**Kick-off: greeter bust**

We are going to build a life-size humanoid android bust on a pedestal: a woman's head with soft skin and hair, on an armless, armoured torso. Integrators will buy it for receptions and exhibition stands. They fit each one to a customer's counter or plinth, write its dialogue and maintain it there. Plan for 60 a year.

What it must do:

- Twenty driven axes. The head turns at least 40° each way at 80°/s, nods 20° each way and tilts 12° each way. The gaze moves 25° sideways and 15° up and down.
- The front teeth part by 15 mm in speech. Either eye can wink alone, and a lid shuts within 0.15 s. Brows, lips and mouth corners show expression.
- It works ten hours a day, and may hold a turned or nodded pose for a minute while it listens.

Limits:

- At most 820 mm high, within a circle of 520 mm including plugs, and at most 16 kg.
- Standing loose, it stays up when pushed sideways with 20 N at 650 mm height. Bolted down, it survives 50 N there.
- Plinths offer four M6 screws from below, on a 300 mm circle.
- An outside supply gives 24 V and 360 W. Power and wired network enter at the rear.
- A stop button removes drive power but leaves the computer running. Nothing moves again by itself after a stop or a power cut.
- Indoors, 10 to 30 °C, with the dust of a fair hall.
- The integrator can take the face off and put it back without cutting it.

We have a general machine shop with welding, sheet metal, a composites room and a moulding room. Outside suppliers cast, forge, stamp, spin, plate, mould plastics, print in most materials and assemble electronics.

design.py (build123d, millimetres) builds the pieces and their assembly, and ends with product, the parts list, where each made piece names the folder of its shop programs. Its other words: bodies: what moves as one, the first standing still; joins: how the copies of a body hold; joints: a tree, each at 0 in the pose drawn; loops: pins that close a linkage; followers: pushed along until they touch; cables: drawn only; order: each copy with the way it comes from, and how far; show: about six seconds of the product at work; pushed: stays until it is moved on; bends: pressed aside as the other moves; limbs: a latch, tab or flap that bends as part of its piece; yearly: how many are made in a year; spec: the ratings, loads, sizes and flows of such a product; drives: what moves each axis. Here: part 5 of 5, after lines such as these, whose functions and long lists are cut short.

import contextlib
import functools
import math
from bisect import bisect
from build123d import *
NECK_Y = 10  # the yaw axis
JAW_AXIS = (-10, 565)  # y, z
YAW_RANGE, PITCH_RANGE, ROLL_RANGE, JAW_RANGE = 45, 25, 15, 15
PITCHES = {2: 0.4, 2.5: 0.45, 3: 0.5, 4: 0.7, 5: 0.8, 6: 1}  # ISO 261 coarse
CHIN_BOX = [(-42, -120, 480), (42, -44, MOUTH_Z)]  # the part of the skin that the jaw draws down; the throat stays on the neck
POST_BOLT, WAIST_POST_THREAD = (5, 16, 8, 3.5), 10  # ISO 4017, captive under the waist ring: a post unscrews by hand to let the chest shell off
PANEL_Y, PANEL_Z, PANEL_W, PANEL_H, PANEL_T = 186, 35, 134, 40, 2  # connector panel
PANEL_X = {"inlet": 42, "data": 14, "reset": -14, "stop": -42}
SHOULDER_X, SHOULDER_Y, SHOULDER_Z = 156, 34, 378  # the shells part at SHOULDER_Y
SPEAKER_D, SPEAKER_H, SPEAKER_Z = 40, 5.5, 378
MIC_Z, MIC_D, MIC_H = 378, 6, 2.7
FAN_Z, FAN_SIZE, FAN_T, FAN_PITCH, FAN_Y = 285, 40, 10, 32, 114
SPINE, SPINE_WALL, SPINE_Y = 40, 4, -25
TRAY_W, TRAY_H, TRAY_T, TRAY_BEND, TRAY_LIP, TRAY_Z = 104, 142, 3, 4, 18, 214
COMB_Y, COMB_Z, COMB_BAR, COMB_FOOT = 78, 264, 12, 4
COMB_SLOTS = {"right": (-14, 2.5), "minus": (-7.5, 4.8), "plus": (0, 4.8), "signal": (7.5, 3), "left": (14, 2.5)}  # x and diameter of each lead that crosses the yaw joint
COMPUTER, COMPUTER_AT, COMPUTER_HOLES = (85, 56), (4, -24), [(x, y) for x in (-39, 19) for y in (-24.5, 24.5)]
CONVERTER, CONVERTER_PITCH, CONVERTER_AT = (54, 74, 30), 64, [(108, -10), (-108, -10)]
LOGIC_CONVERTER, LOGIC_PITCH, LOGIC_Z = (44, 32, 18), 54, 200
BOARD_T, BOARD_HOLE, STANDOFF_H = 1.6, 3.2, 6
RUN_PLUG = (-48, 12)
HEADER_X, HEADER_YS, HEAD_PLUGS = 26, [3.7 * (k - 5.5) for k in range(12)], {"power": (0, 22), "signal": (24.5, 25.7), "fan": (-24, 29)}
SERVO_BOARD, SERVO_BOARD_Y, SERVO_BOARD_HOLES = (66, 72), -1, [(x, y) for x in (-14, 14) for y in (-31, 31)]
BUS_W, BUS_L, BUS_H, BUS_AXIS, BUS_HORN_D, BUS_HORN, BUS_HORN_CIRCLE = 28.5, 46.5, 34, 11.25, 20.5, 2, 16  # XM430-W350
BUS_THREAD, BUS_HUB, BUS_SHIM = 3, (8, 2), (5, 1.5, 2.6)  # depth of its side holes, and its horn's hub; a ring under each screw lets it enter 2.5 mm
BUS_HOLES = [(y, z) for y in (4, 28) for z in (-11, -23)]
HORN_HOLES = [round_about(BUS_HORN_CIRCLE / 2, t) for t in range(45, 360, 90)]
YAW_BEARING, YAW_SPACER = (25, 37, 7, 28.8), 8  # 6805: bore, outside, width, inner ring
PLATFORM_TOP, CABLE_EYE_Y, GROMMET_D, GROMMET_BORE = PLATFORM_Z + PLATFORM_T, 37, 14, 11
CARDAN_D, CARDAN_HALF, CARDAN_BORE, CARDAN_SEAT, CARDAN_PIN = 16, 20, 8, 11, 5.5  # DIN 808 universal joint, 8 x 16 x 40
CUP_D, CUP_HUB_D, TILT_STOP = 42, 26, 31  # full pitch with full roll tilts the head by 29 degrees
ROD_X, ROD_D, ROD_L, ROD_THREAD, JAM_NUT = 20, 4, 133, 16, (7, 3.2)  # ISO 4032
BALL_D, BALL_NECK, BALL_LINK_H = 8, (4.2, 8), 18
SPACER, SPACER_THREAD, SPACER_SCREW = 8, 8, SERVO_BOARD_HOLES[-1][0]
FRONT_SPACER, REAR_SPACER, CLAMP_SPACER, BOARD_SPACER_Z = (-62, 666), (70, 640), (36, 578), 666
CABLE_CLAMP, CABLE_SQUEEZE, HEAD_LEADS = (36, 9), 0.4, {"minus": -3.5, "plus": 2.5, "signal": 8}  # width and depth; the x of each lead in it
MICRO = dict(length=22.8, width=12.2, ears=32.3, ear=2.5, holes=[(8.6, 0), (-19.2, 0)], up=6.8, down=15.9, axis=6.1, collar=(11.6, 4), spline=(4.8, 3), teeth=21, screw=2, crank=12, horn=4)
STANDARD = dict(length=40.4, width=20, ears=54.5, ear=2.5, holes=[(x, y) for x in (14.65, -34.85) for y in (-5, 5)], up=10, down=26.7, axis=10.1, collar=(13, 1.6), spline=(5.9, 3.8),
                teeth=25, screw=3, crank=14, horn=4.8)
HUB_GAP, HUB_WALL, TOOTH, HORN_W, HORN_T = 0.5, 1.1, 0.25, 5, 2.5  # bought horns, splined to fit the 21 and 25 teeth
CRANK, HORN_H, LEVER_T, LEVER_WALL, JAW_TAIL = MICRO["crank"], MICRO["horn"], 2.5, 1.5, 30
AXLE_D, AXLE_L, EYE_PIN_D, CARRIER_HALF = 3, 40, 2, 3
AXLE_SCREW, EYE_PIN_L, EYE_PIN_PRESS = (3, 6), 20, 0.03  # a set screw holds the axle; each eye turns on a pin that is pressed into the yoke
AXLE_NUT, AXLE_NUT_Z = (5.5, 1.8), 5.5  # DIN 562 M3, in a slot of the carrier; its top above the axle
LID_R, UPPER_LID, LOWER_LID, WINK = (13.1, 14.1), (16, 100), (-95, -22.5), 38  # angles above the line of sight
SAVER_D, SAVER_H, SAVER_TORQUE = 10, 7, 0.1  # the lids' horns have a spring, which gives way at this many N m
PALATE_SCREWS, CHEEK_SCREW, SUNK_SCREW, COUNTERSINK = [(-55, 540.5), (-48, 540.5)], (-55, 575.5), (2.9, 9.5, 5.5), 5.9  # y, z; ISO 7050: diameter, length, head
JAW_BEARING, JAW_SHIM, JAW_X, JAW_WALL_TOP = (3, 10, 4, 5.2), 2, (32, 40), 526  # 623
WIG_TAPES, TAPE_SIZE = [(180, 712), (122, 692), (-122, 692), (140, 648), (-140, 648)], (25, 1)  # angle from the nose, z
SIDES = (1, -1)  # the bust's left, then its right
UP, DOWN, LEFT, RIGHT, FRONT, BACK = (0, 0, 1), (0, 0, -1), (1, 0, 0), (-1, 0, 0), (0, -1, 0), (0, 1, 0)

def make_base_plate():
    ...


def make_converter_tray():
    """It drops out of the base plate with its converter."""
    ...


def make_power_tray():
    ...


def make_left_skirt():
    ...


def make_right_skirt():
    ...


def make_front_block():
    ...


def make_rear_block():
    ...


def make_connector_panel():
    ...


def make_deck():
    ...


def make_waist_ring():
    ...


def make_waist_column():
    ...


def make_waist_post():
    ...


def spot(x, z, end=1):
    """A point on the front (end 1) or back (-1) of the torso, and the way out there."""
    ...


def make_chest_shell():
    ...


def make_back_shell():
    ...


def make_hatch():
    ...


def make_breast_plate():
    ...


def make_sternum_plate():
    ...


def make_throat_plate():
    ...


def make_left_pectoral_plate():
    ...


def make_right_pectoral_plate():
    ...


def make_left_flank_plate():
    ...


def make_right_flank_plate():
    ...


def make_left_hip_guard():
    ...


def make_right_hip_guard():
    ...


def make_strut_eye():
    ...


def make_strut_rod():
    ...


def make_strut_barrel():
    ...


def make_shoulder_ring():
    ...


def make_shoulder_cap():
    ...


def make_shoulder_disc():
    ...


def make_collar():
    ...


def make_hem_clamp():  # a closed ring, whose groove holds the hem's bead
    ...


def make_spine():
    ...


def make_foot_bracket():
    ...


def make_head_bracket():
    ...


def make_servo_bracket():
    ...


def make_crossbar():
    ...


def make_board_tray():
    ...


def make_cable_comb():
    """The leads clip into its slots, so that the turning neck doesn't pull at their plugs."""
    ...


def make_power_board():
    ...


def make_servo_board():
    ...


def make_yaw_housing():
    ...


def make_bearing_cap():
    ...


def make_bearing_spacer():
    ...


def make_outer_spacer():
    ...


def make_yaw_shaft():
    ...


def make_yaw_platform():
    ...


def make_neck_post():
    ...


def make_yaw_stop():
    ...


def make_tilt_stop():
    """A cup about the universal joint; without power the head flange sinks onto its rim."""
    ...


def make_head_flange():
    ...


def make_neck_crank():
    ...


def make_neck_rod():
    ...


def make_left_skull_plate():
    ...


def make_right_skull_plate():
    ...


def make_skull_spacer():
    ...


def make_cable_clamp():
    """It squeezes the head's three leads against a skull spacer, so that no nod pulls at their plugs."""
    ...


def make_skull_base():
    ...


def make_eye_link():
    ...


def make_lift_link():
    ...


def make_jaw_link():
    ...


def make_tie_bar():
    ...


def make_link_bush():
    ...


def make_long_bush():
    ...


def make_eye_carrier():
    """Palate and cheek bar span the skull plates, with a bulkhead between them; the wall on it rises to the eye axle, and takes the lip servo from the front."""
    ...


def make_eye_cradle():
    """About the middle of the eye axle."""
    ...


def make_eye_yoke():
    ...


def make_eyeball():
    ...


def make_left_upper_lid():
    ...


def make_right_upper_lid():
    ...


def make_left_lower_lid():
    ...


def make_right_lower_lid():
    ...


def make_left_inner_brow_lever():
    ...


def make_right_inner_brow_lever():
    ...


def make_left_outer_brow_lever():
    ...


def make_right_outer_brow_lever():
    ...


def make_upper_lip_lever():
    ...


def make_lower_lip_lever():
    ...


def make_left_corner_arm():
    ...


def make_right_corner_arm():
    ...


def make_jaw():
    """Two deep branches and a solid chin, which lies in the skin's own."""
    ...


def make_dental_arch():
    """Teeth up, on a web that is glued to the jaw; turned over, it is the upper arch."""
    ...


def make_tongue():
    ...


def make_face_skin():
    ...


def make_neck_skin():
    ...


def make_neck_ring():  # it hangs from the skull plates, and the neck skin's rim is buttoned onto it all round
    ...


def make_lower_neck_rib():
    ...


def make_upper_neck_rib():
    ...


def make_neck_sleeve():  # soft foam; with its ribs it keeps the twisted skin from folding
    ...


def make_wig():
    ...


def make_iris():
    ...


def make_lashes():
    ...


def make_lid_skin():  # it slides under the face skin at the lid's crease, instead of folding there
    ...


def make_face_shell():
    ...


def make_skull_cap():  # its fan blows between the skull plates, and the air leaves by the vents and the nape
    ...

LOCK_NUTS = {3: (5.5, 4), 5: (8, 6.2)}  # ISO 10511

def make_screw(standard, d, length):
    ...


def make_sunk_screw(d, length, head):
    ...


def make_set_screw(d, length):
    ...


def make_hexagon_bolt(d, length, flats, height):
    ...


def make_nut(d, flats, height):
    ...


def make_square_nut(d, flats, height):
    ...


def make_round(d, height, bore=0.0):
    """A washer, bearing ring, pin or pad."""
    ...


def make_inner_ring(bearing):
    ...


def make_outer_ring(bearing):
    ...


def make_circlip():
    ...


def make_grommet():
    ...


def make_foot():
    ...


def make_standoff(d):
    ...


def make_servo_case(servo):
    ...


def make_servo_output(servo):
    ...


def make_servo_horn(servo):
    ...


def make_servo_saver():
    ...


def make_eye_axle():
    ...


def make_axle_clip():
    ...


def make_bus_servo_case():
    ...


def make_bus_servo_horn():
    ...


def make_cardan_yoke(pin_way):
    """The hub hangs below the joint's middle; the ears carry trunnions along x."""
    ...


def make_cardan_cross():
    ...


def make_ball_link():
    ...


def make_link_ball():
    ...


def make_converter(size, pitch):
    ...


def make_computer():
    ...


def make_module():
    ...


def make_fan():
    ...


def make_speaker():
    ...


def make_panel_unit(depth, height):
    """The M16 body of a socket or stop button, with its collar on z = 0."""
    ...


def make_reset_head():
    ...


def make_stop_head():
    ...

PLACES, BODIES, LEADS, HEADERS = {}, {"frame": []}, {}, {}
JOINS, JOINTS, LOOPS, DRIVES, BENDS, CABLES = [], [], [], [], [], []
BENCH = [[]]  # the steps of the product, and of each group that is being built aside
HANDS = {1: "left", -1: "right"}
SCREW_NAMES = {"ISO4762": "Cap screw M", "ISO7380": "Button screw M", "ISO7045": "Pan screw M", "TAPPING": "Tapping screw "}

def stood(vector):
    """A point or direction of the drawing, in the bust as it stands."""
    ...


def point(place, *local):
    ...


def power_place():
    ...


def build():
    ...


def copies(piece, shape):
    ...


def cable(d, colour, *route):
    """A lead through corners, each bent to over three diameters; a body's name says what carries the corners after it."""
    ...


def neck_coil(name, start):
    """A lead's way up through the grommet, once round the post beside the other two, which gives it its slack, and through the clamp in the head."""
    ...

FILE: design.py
def wire_body():
    tray = SPINE_Y + SPINE / 2 + TRAY_T + STANDOFF_H + BOARD_T
    board, servo_back = BOARD_SPACER_Z + SPACER / 2 + STANDOFF_H + BOARD_T, NECK_Y + BUS_L - BUS_AXIS
    logic, socket = Vector(LOGIC_CONVERTER[1] / 2, SPINE_Y - (SPINE + LOGIC_CONVERTER[2]) / 2, LOGIC_Z), (-COMPUTER_AT[0] - COMPUTER[0] / 2, tray + 8)
    cable(3, "red", logic, (26, logic.Y, LOGIC_Z), (66, logic.Y, 180), (66, 32, 180), (32, 32, 172), (32, tray, 172))  # 5 V to the computer
    cable(4, "blue", (PANEL_X["data"], PANEL_Y - 14, PANEL_Z), (PANEL_X["data"], 140, PANEL_Z), (0, 100, 56), (-26, 36, 56), (-26, 36, 144), (-92, 44, 152), (-92, socket[1], 172), (*socket, 172))  # Ethernet
    cable(5, "red", (92, 27, 28), (92, 66, 28), (14, 70, 52), (14, 34, 52), (14, 34, 242), (14, tray + 8, 242))  # 12 V to the bus adapter
    cable(3, "black", (*socket, 190), (-84, socket[1], 190), (-84, 46, 190), (-37, 46, 190), (24, 46, 244), (24, tray + 8, 244))  # USB to the bus adapter
    cable(3, "black", (*socket, 208), (-84, socket[1], 208), (-84, 36, 208), (-34, 32, 241), (-34, tray + 8, 241))  # USB to the amplifier
    for colour, apart in (("red", 0), ("black", 2)):  # fan
        cable(1.6, colour, (20 + apart, tray, 212), (20 + apart, 60, 212), (32 + apart, 109, 262), (32 + apart, 109, FAN_Z + apart), (FAN_SIZE / 2, 109, FAN_Z + apart))
    cable(2.5, "grey", (32, tray + 8, 256), (32, 60, 256), (6, 60, 300), (6, servo_back, 300))  # servo bus to the yaw servo
    for (side, hand), plug in zip(HANDS.items(), (18, 10)):  # a lead of its own to each neck servo, in a slack loop
        x, d = COMB_SLOTS[hand]
        cable(d, "grey", (plug, tray + 8, 251), (plug, 44, 251), (x, 62, 240), (x, COMB_Y, 236), (x, COMB_Y, 284), (x, 110, 368), "neck", (side * 58, 72, 378), (side * 58, servo_back, 378))
    eye = NECK_Y + CABLE_EYE_Y
    for name, colour, way in (("plus", "red", 1), ("minus", "black", -1)):  # 6 V to the head
        (x, d), pole = COMB_SLOTS[name], way * 3.6
        cable(d, colour, (-95 - pole, 27, 28), (-95 - pole, 66 + pole, 28), (x, 70 + pole, 52), (x, 28, 52), (x, 28, 150), (x, COMB_Y, 200), (x, COMB_Y, 285), (x, 100, 345),
              *neck_coil(name, (-1, eye + way * 2.5, 345 + way * 3)), (HEAD_LEADS[name] + 6, 54, 610), (pole, 62, board + 4), (pole, SERVO_BOARD_Y + SERVO_BOARD[1] / 2, board + 4))
    (x, d), signal = COMB_SLOTS["signal"], (HEAD_PLUGS["signal"][0], SERVO_BOARD_Y + HEAD_PLUGS["signal"][1])
    cable(d, "grey", (x, tray, 212), (x, COMB_Y, 212), (x, COMB_Y, 290), (x, 92, 352), *neck_coil("signal", (3, eye, 352)),
          (22, 48, 615), (22, 48, board + 18), (*signal, board + 18), (*signal, board))  # 5 V, I2C, pulse enable and the feeds' alarm
    run = point(power_place(), *RUN_PLUG, TRAY_T + STANDOFF_H + BOARD_T)
    cable(2, "yellow", run, run - (0, 16, 0), (-63, run.Y - 16, run.Z), (-63, 24, 224), (-10, 24, 212), (-10, tray, 212))  # tells the computer that the drives are on
    for side, x, over in ((1, -14, [(-14, 24, 283)]), (-1, -24, [])):
        cable(3, "black", (x, tray + 8, 256), (x, 24, 256), *over, (side * 40, 24, 283), (side * 95, 24, 300), (side * 95, 24, 345), (side * 125, SHOULDER_Y, SPEAKER_Z), (side * (SHOULDER_X + 1.5), SHOULDER_Y, SPEAKER_Z))
    at, out = spot(0, MIC_Z)
    cable(3, "black", (-34, tray + 8, 252), (-34, 24, 252), (-76, 24, 252), (-76, -60, 290), (-76, -60, 342), (0, -60, 345), at - out * 14, at + out * 2)


# ================================================================ parts list
GUNMETAL, CHARCOAL, SILVER, FLESH, NYLON = "#575144 paint", "#2b2b2a paint", "#a4a8a6 paint", "#efc0a0 plastic", "#d8d8d4 plastic"
MICRO_SERVO = "coreless micro servo 23 x 12, metal gears 300:1, 0.4 N m and 0.07 s per 60 deg at 6 V, 1.6 A"
JAW_SERVO = "hobby servo standard 55 g, metal gears, 1 N m and 0.17 s per 60 deg at 6 V, 2.5 A"
BUS_SERVO = "bus servo XM430-W350, 28.5 x 46.5 x 34, steel gears 353:1, 12-bit magnetic encoder, 4.1 N m at 12 V, 2.3 A"
CARDAN = "universal joint DIN 808, 8 x 16 x 40"
BALL_LINK = "ball link rod end M4, bore 3, tilts 30 deg"
STOP_BUTTON = "latching mushroom stop switch M16, 1 NC, 24 V 3 A"
RESET_BUTTON = "momentary push button switch M16, 1 NO, 24 V 3 A"


def made(material, finish, *names):
    return {name: {"folder": name.lower().replace(" ", "_"), "material": material, "finish": finish} for name in names}


def bought(name, material, finish, grams, **more):
    return {"bought": name, "material": material, "finish": finish, "grams": grams, **more}


def thread(d, start, end, male=False):
    return {"male": male, "d": d, "pitch": PITCHES.get(d, 1), "from": start, "to": end}


def spline_thread(servo):
    top = servo["up"] + servo["collar"][1] + servo["spline"][1]
    return thread(servo["screw"], (0, 0, top), (0, 0, top - servo["spline"][1] - 1.3))


def servo_horn(servo, grams):
    hole = thread(2, (servo["crank"], 0, servo["horn"]), (servo["crank"], 0, servo["horn"] - HORN_T))
    return bought(f"aluminium horn, {servo['teeth']}-tooth spline, M2 at {servo['crank']} mm", "aluminium", "aluminium", grams, threads=[hole])


def standoff(d):
    return bought(f"male-female hexagon standoff M{d} x 6 + 6, brass", "brass", "brass", 1.3, threads=[thread(d, (0, 0, 0), (0, 0, -6), True), thread(d, (0, 0, STANDOFF_H), (0, 0, 1.5))])


def screw_list():
    build()
    return {piece: {"bought": f"{standard} {piece.split()[-1]}"} for piece in PLACES for standard, name in SCREW_NAMES.items() if piece.startswith(name)}


def both(name, value):
    return {f"{hand} {name}": value for hand in HANDS.values()}


def speak(jaw, lips):
    return {"jaw": jaw, "upper lip": lips, "lower lip": lips}


def smile(part):
    return {**both("corner pull", 14 * part), **both("corner lift", 6 * part), **both("inner brow", 4 * part), **both("outer brow", 4 * part), **both("lower lid", 7 * part)}


def poses(*changes):
    pose = dict.fromkeys((entry["joint"] for entry in DRIVES), 0)
    for seconds, change in changes:
        pose = {**pose, **change}
        yield {"move": pose, "seconds": seconds}


PANEL_THREAD = thread(16, (0, 0, 0), (0, 0, -10), True)


if __name__ == "__main__":
    assembly = Compound(children=[
        *copies("Base plate", make_base_plate()),  # Base plate
        *copies("Foot", make_foot()),  # Foot
        *copies("Foot bracket", make_foot_bracket()),  # Foot bracket
        *copies("Spine", make_spine()),  # Spine
        *copies("Lock nut M5", make_nut(5, *LOCK_NUTS[5])),  # Lock nut M5
        *copies("Deck", make_deck()),  # Deck
        *copies("Converter tray", make_converter_tray()),  # Converter tray
        *copies("Neck converter", make_converter(CONVERTER, CONVERTER_PITCH)),  # Neck converter
        *copies("Face converter", make_converter(CONVERTER, CONVERTER_PITCH)),  # Face converter
        *copies("Power tray", make_power_tray()),  # Power tray
        *copies("Standoff M3", make_standoff(3)),  # Standoff M3
        *copies("Power board", make_power_board()),  # Power board
        *copies("Left skirt", make_left_skirt()),  # Left skirt
        *copies("Right skirt", make_right_skirt()),  # Right skirt
        *copies("Front block", make_front_block()),  # Front block
        *copies("Rear block", make_rear_block()),  # Rear block

        *copies("Connector panel", make_connector_panel()),  # Connector panel
        *copies("Power inlet", make_panel_unit(16, 9)),  # Power inlet
        *copies("Panel nut", make_nut(16, 19, 3)),  # Panel nut
        *copies("Data socket", make_panel_unit(16, 9)),  # Data socket
        *copies("Stop button body", make_panel_unit(30, 9)),  # Stop button body
        *copies("Stop button head", make_stop_head()),  # Stop button head
        *copies("Reset button body", make_panel_unit(30, 9)),  # Reset button body
        *copies("Reset button head", make_reset_head()),  # Reset button head
        *copies("Waist column", make_waist_column()),  # Waist column
        *copies("Waist ring", make_waist_ring()),  # Waist ring
        *copies("Post bolt", make_hexagon_bolt(*POST_BOLT)),  # Post bolt
        *copies("Board tray", make_board_tray()),  # Board tray
        *copies("Cable comb", make_cable_comb()),  # Cable comb
        *copies("Logic converter", make_converter(LOGIC_CONVERTER, LOGIC_PITCH)),  # Logic converter
        *copies("Standoff M2.5", make_standoff(2.5)),  # Standoff M2.5
        *copies("Computer", make_computer()),  # Computer
        *copies("Bus adapter", make_module()),  # Bus adapter
        *copies("Amplifier", make_module()),  # Amplifier
        *copies("Head bracket", make_head_bracket()),  # Head bracket
        *copies("Crossbar", make_crossbar()),  # Crossbar
        *copies("Yaw housing", make_yaw_housing()),  # Yaw housing
        *copies("Yaw shaft", make_yaw_shaft()),  # Yaw shaft
        *copies("Bearing cap", make_bearing_cap()),  # Bearing cap
        *copies("Yaw bearing inner ring", make_inner_ring(YAW_BEARING)),  # Yaw bearing inner ring
        *copies("Yaw bearing outer ring", make_outer_ring(YAW_BEARING)),  # Yaw bearing outer ring
        *copies("Bearing spacer", make_bearing_spacer()),  # Bearing spacer
        *copies("Outer spacer", make_outer_spacer()),  # Outer spacer
        *copies("Circlip", make_circlip()),  # Circlip
        *copies("Servo bracket", make_servo_bracket()),  # Servo bracket
        *copies("Bus servo case", make_bus_servo_case()),  # Bus servo case
        *copies("Bus servo horn", make_bus_servo_horn()),  # Bus servo horn
        *copies("Servo shim", make_round(*BUS_SHIM)),  # Servo shim
        *copies("Yaw platform", make_yaw_platform()),  # Yaw platform
        *copies("Grommet", make_grommet()),  # Grommet
        *copies("Neck post", make_neck_post()),  # Neck post
        *copies("Dowel 3x10", make_round(3, 10)),  # Dowel 3x10
        *copies("Tilt stop", make_tilt_stop()),  # Tilt stop
        *copies("Lower cardan yoke", make_cardan_yoke(BACK)),  # Lower cardan yoke
        *copies("Cardan cross", make_cardan_cross()),  # Cardan cross
        *copies("Upper cardan yoke", make_cardan_yoke(LEFT)),  # Upper cardan yoke
        *copies("Long spring pin", make_round(3, CUP_HUB_D, 1.8)),  # Long spring pin
        *copies("Neck crank", make_neck_crank()),  # Neck crank
        *copies("Neck rod", make_neck_rod()),  # Neck rod
        *copies("Jam nut", make_nut(ROD_D, *JAM_NUT)),  # Jam nut
        *copies("Ball link", make_ball_link()),  # Ball link
        *copies("Link ball", make_link_ball()),  # Link ball
        *copies("Yaw stop", make_yaw_stop()),  # Yaw stop
        *copies("Chest shell", make_chest_shell()),  # Chest shell
        *copies("Throat plate", make_throat_plate()),  # Throat plate
        *copies("Microphone", make_round(MIC_D, MIC_H)),  # Microphone
        *copies("Back shell", make_back_shell()),  # Back shell
        *copies("Waist post", make_waist_post()),  # Waist post
        *copies("Breast plate", make_breast_plate()),  # Breast plate
        *copies("Sternum plate", make_sternum_plate()),  # Sternum plate
        *copies("Left flank plate", make_left_flank_plate()),  # Left flank plate
        *copies("Left hip guard", make_left_hip_guard()),  # Left hip guard
        *copies("Left pectoral plate", make_left_pectoral_plate()),  # Left pectoral plate
        *copies("Strut rod", make_strut_rod()),  # Strut rod
        *copies("Strut barrel", make_strut_barrel()),  # Strut barrel
        *copies("Strut eye", make_strut_eye()),  # Strut eye
        *copies("Shoulder ring", make_shoulder_ring()),  # Shoulder ring
        *copies("Shoulder cap", make_shoulder_cap()),  # Shoulder cap
        *copies("Speaker", make_speaker()),  # Speaker
        *copies("Shoulder disc", make_shoulder_disc()),  # Shoulder disc
        *copies("Right flank plate", make_right_flank_plate()),  # Right flank plate
        *copies("Right hip guard", make_right_hip_guard()),  # Right hip guard
        *copies("Right pectoral plate", make_right_pectoral_plate()),  # Right pectoral plate
        *copies("Hatch", make_hatch()),  # Hatch
        *copies("Fan", make_fan()),  # Fan
        *copies("Neck skin", make_neck_skin()),  # Neck skin
        *copies("Neck sleeve", make_neck_sleeve()),  # Neck sleeve
        *copies("Lower neck rib", make_lower_neck_rib()),  # Lower neck rib
        *copies("Upper neck rib", make_upper_neck_rib()),  # Upper neck rib
        *copies("Neck ring", make_neck_ring()),  # Neck ring
        *copies("Hem clamp", make_hem_clamp()),  # Hem clamp
        *copies("Collar", make_collar()),  # Collar
        *copies("Eye carrier", make_eye_carrier()),  # Eye carrier
        *copies("Micro servo case", make_servo_case(MICRO)),  # Micro servo case
        *copies("Micro servo output", make_servo_output(MICRO)),  # Micro servo output
        *copies("Upper lip lever", make_upper_lip_lever()),  # Upper lip lever
        *copies("Dental arch", make_dental_arch()),  # Dental arch
        *copies("Eye cradle", make_eye_cradle()),  # Eye cradle
        *copies("Eye axle", make_eye_axle()),  # Eye axle
        *copies("Set screw", make_set_screw(*AXLE_SCREW)),  # Set screw
        *copies("Cheek screw", make_sunk_screw(*SUNK_SCREW)),  # Cheek screw
        *copies("Square nut", make_square_nut(AXLE_SCREW[0], *AXLE_NUT)),  # Square nut
        *copies("Axle clip", make_axle_clip()),  # Axle clip
        *copies("Left lower lid", make_left_lower_lid()),  # Left lower lid
        *copies("Left upper lid", make_left_upper_lid()),  # Left upper lid
        *copies("Lashes", make_lashes()),  # Lashes
        *copies("Lid skin", make_lid_skin()),  # Lid skin
        *copies("Right lower lid", make_right_lower_lid()),  # Right lower lid
        *copies("Right upper lid", make_right_upper_lid()),  # Right upper lid
        *copies("Eye yoke", make_eye_yoke()),  # Eye yoke
        *copies("Eyeball", make_eyeball()),  # Eyeball
        *copies("Eye pin", make_round(EYE_PIN_D, EYE_PIN_L)),  # Eye pin
        *copies("Iris", make_iris()),  # Iris
        *copies("Tie bar", make_tie_bar()),  # Tie bar
        *copies("Link bush", make_link_bush()),  # Link bush
        *copies("Long bush", make_long_bush()),  # Long bush
        *copies("Left skull plate", make_left_skull_plate()),  # Left skull plate
        *copies("Left inner brow lever", make_left_inner_brow_lever()),  # Left inner brow lever
        *copies("Micro servo horn", make_servo_horn(MICRO)),  # Micro servo horn
        *copies("Servo saver", make_servo_saver()),  # Servo saver
        *copies("Eye link", make_eye_link()),  # Eye link
        *copies("Skull base", make_skull_base()),  # Skull base
        *copies("Skull spacer", make_skull_spacer()),  # Skull spacer
        *copies("Cable clamp", make_cable_clamp()),  # Cable clamp
        *copies("Right skull plate", make_right_skull_plate()),  # Right skull plate
        *copies("Jaw servo case", make_servo_case(STANDARD)),  # Jaw servo case
        *copies("Jaw servo output", make_servo_output(STANDARD)),  # Jaw servo output
        *copies("Right inner brow lever", make_right_inner_brow_lever()),  # Right inner brow lever
        *copies("Head flange", make_head_flange()),  # Head flange
        *copies("Jaw", make_jaw()),  # Jaw
        *copies("Jaw bearing inner ring", make_inner_ring(JAW_BEARING)),  # Jaw bearing inner ring
        *copies("Jaw bearing outer ring", make_outer_ring(JAW_BEARING)),  # Jaw bearing outer ring
        *copies("Lower lip lever", make_lower_lip_lever()),  # Lower lip lever
        *copies("Tongue", make_tongue()),  # Tongue
        *copies("Shim", make_round(5, JAW_SHIM, 3.05)),  # Shim
        *copies("Jaw servo horn", make_servo_horn(STANDARD)),  # Jaw servo horn
        *copies("Jaw link", make_jaw_link()),  # Jaw link
        *copies("Left outer brow lever", make_left_outer_brow_lever()),  # Left outer brow lever
        *copies("Left corner arm", make_left_corner_arm()),  # Left corner arm
        *copies("Lift link", make_lift_link()),  # Lift link
        *copies("Right outer brow lever", make_right_outer_brow_lever()),  # Right outer brow lever
        *copies("Right corner arm", make_right_corner_arm()),  # Right corner arm
        *copies("Spring pin", make_round(3, CARDAN_D, 1.8)),  # Spring pin
        *copies("Lock nut M3", make_nut(3, *LOCK_NUTS[3])),  # Lock nut M3
        *copies("Servo board", make_servo_board()),  # Servo board
        *copies("Face shell", make_face_shell()),  # Face shell
        *copies("Skull cap", make_skull_cap()),  # Skull cap
        *copies("Face skin", make_face_skin()),  # Face skin
        *copies("Wig tape", make_round(*TAPE_SIZE)),  # Wig tape
        *copies("Wig", make_wig()),  # Wig
        *copies("Button screw M3x30", make_screw("ISO7380", 3, 30)),  # Button screw M3x30
        *copies("Button screw M3x5", make_screw("ISO7380", 3, 5)),  # Button screw M3x5
        *copies("Button screw M3x6", make_screw("ISO7380", 3, 6)),  # Button screw M3x6
        *copies("Button screw M3x8", make_screw("ISO7380", 3, 8)),  # Button screw M3x8
        *copies("Button screw M4x10", make_screw("ISO7380", 4, 10)),  # Button screw M4x10
        *copies("Button screw M4x12", make_screw("ISO7380", 4, 12)),  # Button screw M4x12
        *copies("Button screw M4x8", make_screw("ISO7380", 4, 8)),  # Button screw M4x8
        *copies("Cap screw M2.5x8", make_screw("ISO4762", 2.5, 8)),  # Cap screw M2.5x8
        *copies("Cap screw M2x6", make_screw("ISO4762", 2, 6)),  # Cap screw M2x6
        *copies("Cap screw M3x10", make_screw("ISO4762", 3, 10)),  # Cap screw M3x10
        *copies("Cap screw M3x16", make_screw("ISO4762", 3, 16)),  # Cap screw M3x16
        *copies("Cap screw M3x20", make_screw("ISO4762", 3, 20)),  # Cap screw M3x20
        *copies("Cap screw M4x14", make_screw("ISO4762", 4, 14)),  # Cap screw M4x14
        *copies("Cap screw M4x40", make_screw("ISO4762", 4, 40)),  # Cap screw M4x40
        *copies("Cap screw M5x16", make_screw("ISO4762", 5, 16)),  # Cap screw M5x16
        *copies("Cap screw M5x55", make_screw("ISO4762", 5, 55)),  # Cap screw M5x55
        *copies("Cap screw M6x10", make_screw("ISO4762", 6, 10)),  # Cap screw M6x10
        *copies("Cap screw M6x16", make_screw("ISO4762", 6, 16)),  # Cap screw M6x16
        *copies("Pan screw M2.5x5", make_screw("ISO7045", 2.5, 5)),  # Pan screw M2.5x5
        *copies("Pan screw M2x5", make_screw("ISO7045", 2, 5)),  # Pan screw M2x5
        *copies("Pan screw M2x6", make_screw("ISO7045", 2, 6)),  # Pan screw M2x6
        *copies("Pan screw M2x10", make_screw("ISO7045", 2, 10)),  # Pan screw M2x10
        *copies("Pan screw M2x12", make_screw("ISO7045", 2, 12)),  # Pan screw M2x12
        *copies("Pan screw M3x16", make_screw("ISO7045", 3, 16)),  # Pan screw M3x16
        *copies("Tapping screw 2.2x13", make_screw("TAPPING", 2.2, 13)),  # Tapping screw 2.2x13
        *copies("Tapping screw 2.2x16", make_screw("TAPPING", 2.2, 16)),  # Tapping screw 2.2x16
        *copies("Tapping screw 2.2x6.5", make_screw("TAPPING", 2.2, 6.5)),  # Tapping screw 2.2x6.5
        *copies("Tapping screw 2.9x13", make_screw("TAPPING", 2.9, 13)),  # Tapping screw 2.9x13
        *copies("Tapping screw 2.9x16", make_screw("TAPPING", 2.9, 16)),  # Tapping screw 2.9x16
        *copies("Tapping screw 2.9x19", make_screw("TAPPING", 2.9, 19)),  # Tapping screw 2.9x19
        *copies("Tapping screw 2.9x9.5", make_screw("TAPPING", 2.9, 9.5)),  # Tapping screw 2.9x9.5
    ])

product = {
    "name": "Android bust on a pedestal",
    "yearly": 60,
    "pieces": {
        **made("mild steel S235", "black paint", "Base plate", "Converter tray"),
        **made("PA12", GUNMETAL, "Deck", "Left skirt", "Right skirt", "Front block", "Rear block", "Chest shell", "Back shell", "Hatch", "Breast plate", "Throat plate",
               "Left pectoral plate", "Right pectoral plate", "Shoulder cap", "Collar", "Waist ring"),
        **made("PA12", CHARCOAL, "Waist column", "Left hip guard", "Right hip guard", "Strut eye", "Shoulder disc", "Hem clamp"),
        **made("PA12", SILVER, "Sternum plate", "Left flank plate", "Right flank plate", "Shoulder ring"),
        **made("aluminium 5052-H32", "aluminium", "Connector panel", "Crossbar", "Board tray", "Power tray", "Yaw platform", "Bearing cap", "Neck crank", "Left skull plate",
               "Right skull plate"),
        **made("aluminium 6063-T6", "aluminium", "Spine", "Foot bracket", "Head bracket", "Servo bracket"),
        **made("aluminium 6061-T6", "aluminium", "Strut rod", "Yaw housing", "Yaw shaft", "Bearing spacer", "Outer spacer", "Neck post", "Head flange", "Skull spacer",
               "Skull base"),
        **made("aluminium 6061-T6", CHARCOAL, "Waist post"),
        **made("copper", "copper", "Strut barrel"),
        **made("brass C360", "brass", "Link bush", "Long bush"),
        **made("stainless steel 304", "stainless steel", "Neck rod", "Eye link", "Lift link", "Jaw link", "Tie bar"),
        **made("PA12", NYLON, "Cable comb", "Yaw stop", "Tilt stop", "Eye carrier", "Eye cradle", "Eye yoke",
               "Left inner brow lever", "Right inner brow lever", "Left outer brow lever", "Right outer brow lever", "Upper lip lever", "Lower lip lever",
               "Left corner arm", "Right corner arm", "Jaw", "Face shell", "Lower neck rib", "Upper neck rib", "Cable clamp"),
        **made("foam", "grey plastic", "Neck sleeve"),
        **made("PA12", FLESH, "Left upper lid", "Right upper lid", "Left lower lid", "Right lower lid", "Skull cap", "Neck ring"),
        **made("resin", "white plastic", "Eyeball", "Dental arch"),
        **made("silicone", FLESH, "Face skin", "Neck skin", "Lid skin"),
        **made("silicone", "#c8686a plastic", "Tongue"),
        **made("FR4", "green plastic", "Power board", "Servo board"),
        "Foot": {"bought": "FOOT 20x4"},
        "Lock nut M3": {"bought": "ISO10511 M3"},
        "Lock nut M5": {"bought": "ISO7040 M5"},
        "Dowel 3x10": {"bought": "ISO2338 3x10"},
        "Eye axle": bought("ground hinge pin 3 x 40 with a groove for DIN 6799 at each end", "stainless steel", "stainless steel", 2.2),
        "Axle clip": {"bought": "DIN6799 2.3"},
        "Eye pin": {"bought": "ISO2338 2x20"},
        "Set screw": {"bought": "ISO4026 M3x6"},
        "Cheek screw": bought("countersunk tapping screw ISO 7050 ST2.9 x 9.5", "steel", "zinc steel", 0.4,
                              threads=[{**thread(SUNK_SCREW[0], (0, 0, (SUNK_SCREW[0] - SUNK_SCREW[2]) / 2), (0, 0, -SUNK_SCREW[1]), True), "pitch": -1.1}]),
        "Square nut": bought("thin square nut DIN 562 M3", "steel", "zinc steel", 0.3, threads=[thread(AXLE_SCREW[0], (0, 0, 0), (0, 0, -AXLE_NUT[1]))]),
        "Post bolt": {"bought": "ISO4017 M5x16"},
        "Yaw bearing inner ring": {"bought": "BEARING 6805"},
        "Yaw bearing outer ring": {"bought": "BEARING 6805"},
        "Jaw bearing inner ring": {"bought": "BEARING 623"},
        "Jaw bearing outer ring": {"bought": "BEARING 623"},
        "Grommet": bought("split cable grommet, bore 11, for a 14 mm hole in 4 mm plate", "rubber", "black rubber", 0.6),
        "Jam nut": {"bought": "ISO4032 M4"},
        "Long spring pin": bought("slotted spring pin ISO 8752 3 x 26, heavy duty", "spring steel", "blackened steel", 0.9),
        "Shim": bought("spacer ring 3 x 5 x 2", "steel", "steel", 0.2),
        "Servo shim": bought("spacer ring 2.6 x 5 x 1.5", "steel", "steel", 0.17),
        "Circlip": bought("shaft circlip DIN 471 25 x 1.2, groove 23.9 x 1.3", "spring steel", "blackened steel", 1.9, flexible=True),
        "Spring pin": bought("slotted spring pin ISO 8752 3 x 16, heavy duty", "spring steel", "blackened steel", 0.6),
        "Standoff M3": standoff(3),
        "Standoff M2.5": standoff(2.5),
        "Micro servo case": bought(MICRO_SERVO, "PA6-GF30", "black plastic", 17),
        "Micro servo output": bought(MICRO_SERVO, "brass", "brass", 0.7, threads=[spline_thread(MICRO)]),
        "Micro servo horn": servo_horn(MICRO, 0.7),
        "Servo saver": {**servo_horn(MICRO, 1.6), "bought": f"spring servo saver horn, 21-tooth spline, M2 at {CRANK} mm, gives way at {SAVER_TORQUE} N m"},
        "Jaw servo case": bought(JAW_SERVO, "PA6-GF30", "black plastic", 54),
        "Jaw servo output": bought(JAW_SERVO, "brass", "brass", 1.2, threads=[spline_thread(STANDARD)]),
        "Jaw servo horn": servo_horn(STANDARD, 0.9),
        "Bus servo case": bought(BUS_SERVO, "aluminium", "black plastic", 79, threads=[thread(2.5, (side * BUS_W / 2, *p), (side * (BUS_W / 2 - BUS_THREAD), *p)) for p in BUS_HOLES for side in SIDES]),
        "Bus servo horn": bought(BUS_SERVO, "steel", "steel", 8, threads=[thread(2, (*p, BUS_HORN), (*p, -0.5)) for p in HORN_HOLES]),
        "Lower cardan yoke": bought(CARDAN, "steel", "blackened steel", 15),
        "Cardan cross": bought(CARDAN, "steel", "steel", 5),
        "Upper cardan yoke": bought(CARDAN, "steel", "blackened steel", 15),
        "Ball link": bought(BALL_LINK, "PA6-GF30", "black plastic", 1, threads=[thread(ROD_D, (0, 0, -BALL_LINK_H), (0, 0, 9.5 - BALL_LINK_H))]),
        "Link ball": bought(BALL_LINK, "steel", "chrome", 2.3),
        "Neck converter": bought("potted DC-DC converter 24 V to 12 V, 10 A", "aluminium", "aluminium", 230),
        "Face converter": bought("potted DC-DC converter 24 V to 6 V, 30 A, current limited", "aluminium", "aluminium", 280),
        "Logic converter": bought("potted DC-DC converter 24 V to 5 V, 5 A", "aluminium", "aluminium", 50),
        "Computer": bought("single-board computer 85 x 56 with heat sink, 5 V 7 W", "FR4", "green plastic", 60),
        "Bus adapter": bought("USB to TTL servo bus adapter with 12 V 10 A power hub", "FR4", "blue plastic", 15),
        "Amplifier": bought("USB sound module with microphone input and 2 x 1 W amplifier, 5 V", "FR4", "blue plastic", 15),
        "Fan": bought("quiet case fan 40 mm, 5 V 0.5 W", "PBT-GF30", "black plastic", 14),
        "Speaker": bought("flat voice speaker 40 mm, 8 ohm 2 W", "zinc steel", "black paint", 12),
        "Microphone": bought("voice microphone 6 mm with lead", "aluminium", "aluminium", 0.2),
        "Power inlet": bought("keyed round power inlet M16, 2 poles, 24 V 16 A", "zinc", "chrome", 10, threads=[PANEL_THREAD]),
        "Data socket": bought("keyed round Ethernet socket M16, 4 poles", "zinc", "chrome", 10, threads=[PANEL_THREAD]),
        "Stop button body": bought(STOP_BUTTON, "PA6", "black plastic", 10, threads=[PANEL_THREAD]),
        "Stop button head": bought(STOP_BUTTON, "PA6", "red plastic", 6),
        "Reset button body": bought(RESET_BUTTON, "PA6", "black plastic", 10, threads=[PANEL_THREAD]),
        "Reset button head": bought(RESET_BUTTON, "PA6", "blue plastic", 1),
        "Panel nut": bought("panel nut M16 x 1", "brass", "chrome", 2.5, threads=[thread(16, (0, 0, 0), (0, 0, 3))]),
        "Iris": bought("acrylic iris 12 mm for a 25 mm eye", "acrylic", "#3a2a24 plastic", 0.2),
        "Lashes": bought("strip of false eyelashes", "fabric", "#1c1412 plastic", 0.1),
        "Wig tape": bought("double-sided wig tape, dot of 25 mm", "foam", "white plastic", 0.3),
        "Wig": bought("platinum wig of synthetic fibre on a mesh cap, layered, with fringe", "fabric", "#e4dcc4 plastic", 160),
        **screw_list(),
    },
    "bodies": BODIES,
    "joins": JOINS,
    "joints": JOINTS,
    "loops": LOOPS,
    "drives": DRIVES,
    "bends": BENDS,
    "limbs": [{"name": "chin", "of": "Face skin-1", "box": CHIN_BOX, "at": stood((0, *JAW_AXIS)), "axis": stood(LEFT), "range": [0, JAW_RANGE]}],
    "followers": [{"joint": "chin", "between": ["chin", "Jaw-1"], "pushed": True}],
    # 24 V, 15 A: a 360 W desk adapter (left out) > power inlet > 2 x 1.5 mm2 > power board, with a fuse in a holder for each converter: neck 5 A, face 10 A, logic 2 A.
    #   With every servo stalled and the converters at 90%, they draw 3.8, 7.8 and 1.2 A: 307 W.
    #   The stop button lies in the coil of the board's 16 A relay, whose contact feeds the neck and face converters, each by 2 x 1 mm2. A second relay holds both coils in:
    #   after a stop or a power cut the drives stay off until the reset button is pressed. Its other pole tells the computer, which stops the pulses and ramps them up from the last pose.
    # 12 V, 10 A: neck converter > 2 x 1 mm2 > bus adapter > a lead to each of the three neck servos, 2.3 A at stall; drivers and encoders are in the servos.
    # 6 V, 30 A: face converter > two silicone cores of 4 mm2 > XT60 plug > servo board > a self-resetting fuse and a lead for each of the 16 micro servos (1.6 A at stall)
    #   and for the jaw servo (2.5 A). All at their rated torque take 9.4 A; all stalled take 28.1 A, and lose 0.25 V in the cores. The head fan takes 0.1 A through 10 ohms.
    #   The fuses hold 0.75 A and trip by 1.5 A (the jaw's 1.1 and 2.2 A), between a servo's rated 0.53 A (0.83) and its stall. A tripped feed pulls the alarm line low, and the computer stops the pulses.
    # 5 V, 5 A: logic converter > computer > hatch fan, USB to the bus adapter, USB to the amplifier > speakers and microphone,
    #   and with the I2C to the servo board > its PWM chips, which so stay on whatever the servos draw.
    "cables": CABLES,
    "order": BENCH[0],
    "show": list(poses(
        (1, {"right upper lid": -WINK, "eye yaw": 22, "neck yaw": 22, "neck pitch": -4}),
        (0.5, {**smile(1), "eye yaw": 0}),
        (0.3, {**speak(7, 4), "neck pitch": -7, "eye pitch": 7}),
        (0.3, {**speak(1, 0), "neck pitch": -1, "eye pitch": -6}),
        (0.3, {**speak(6, 3), "neck pitch": -4, "eye pitch": 0}),
        (0.4, {**speak(0, 0), **smile(0), "eye yaw": -22}),
        (1.1, {"neck yaw": -22, "eye yaw": 0}),
        (0.2, {"left upper lid": WINK, "right upper lid": 0}),
        (0.2, {"left upper lid": 0, "right upper lid": -WINK}),
        (0.7, {"neck yaw": 0, "neck pitch": -11, "eye pitch": 14}),
        (0.5, {"neck pitch": -5, "neck roll": 5, "eye pitch": 5}),
        (0.5, {"neck pitch": 0, "neck roll": 0, "eye pitch": 0, "right upper lid": 0}),
    )),
    "spec": {"grams": 14000, "volts": 24, "watts": 360},
}
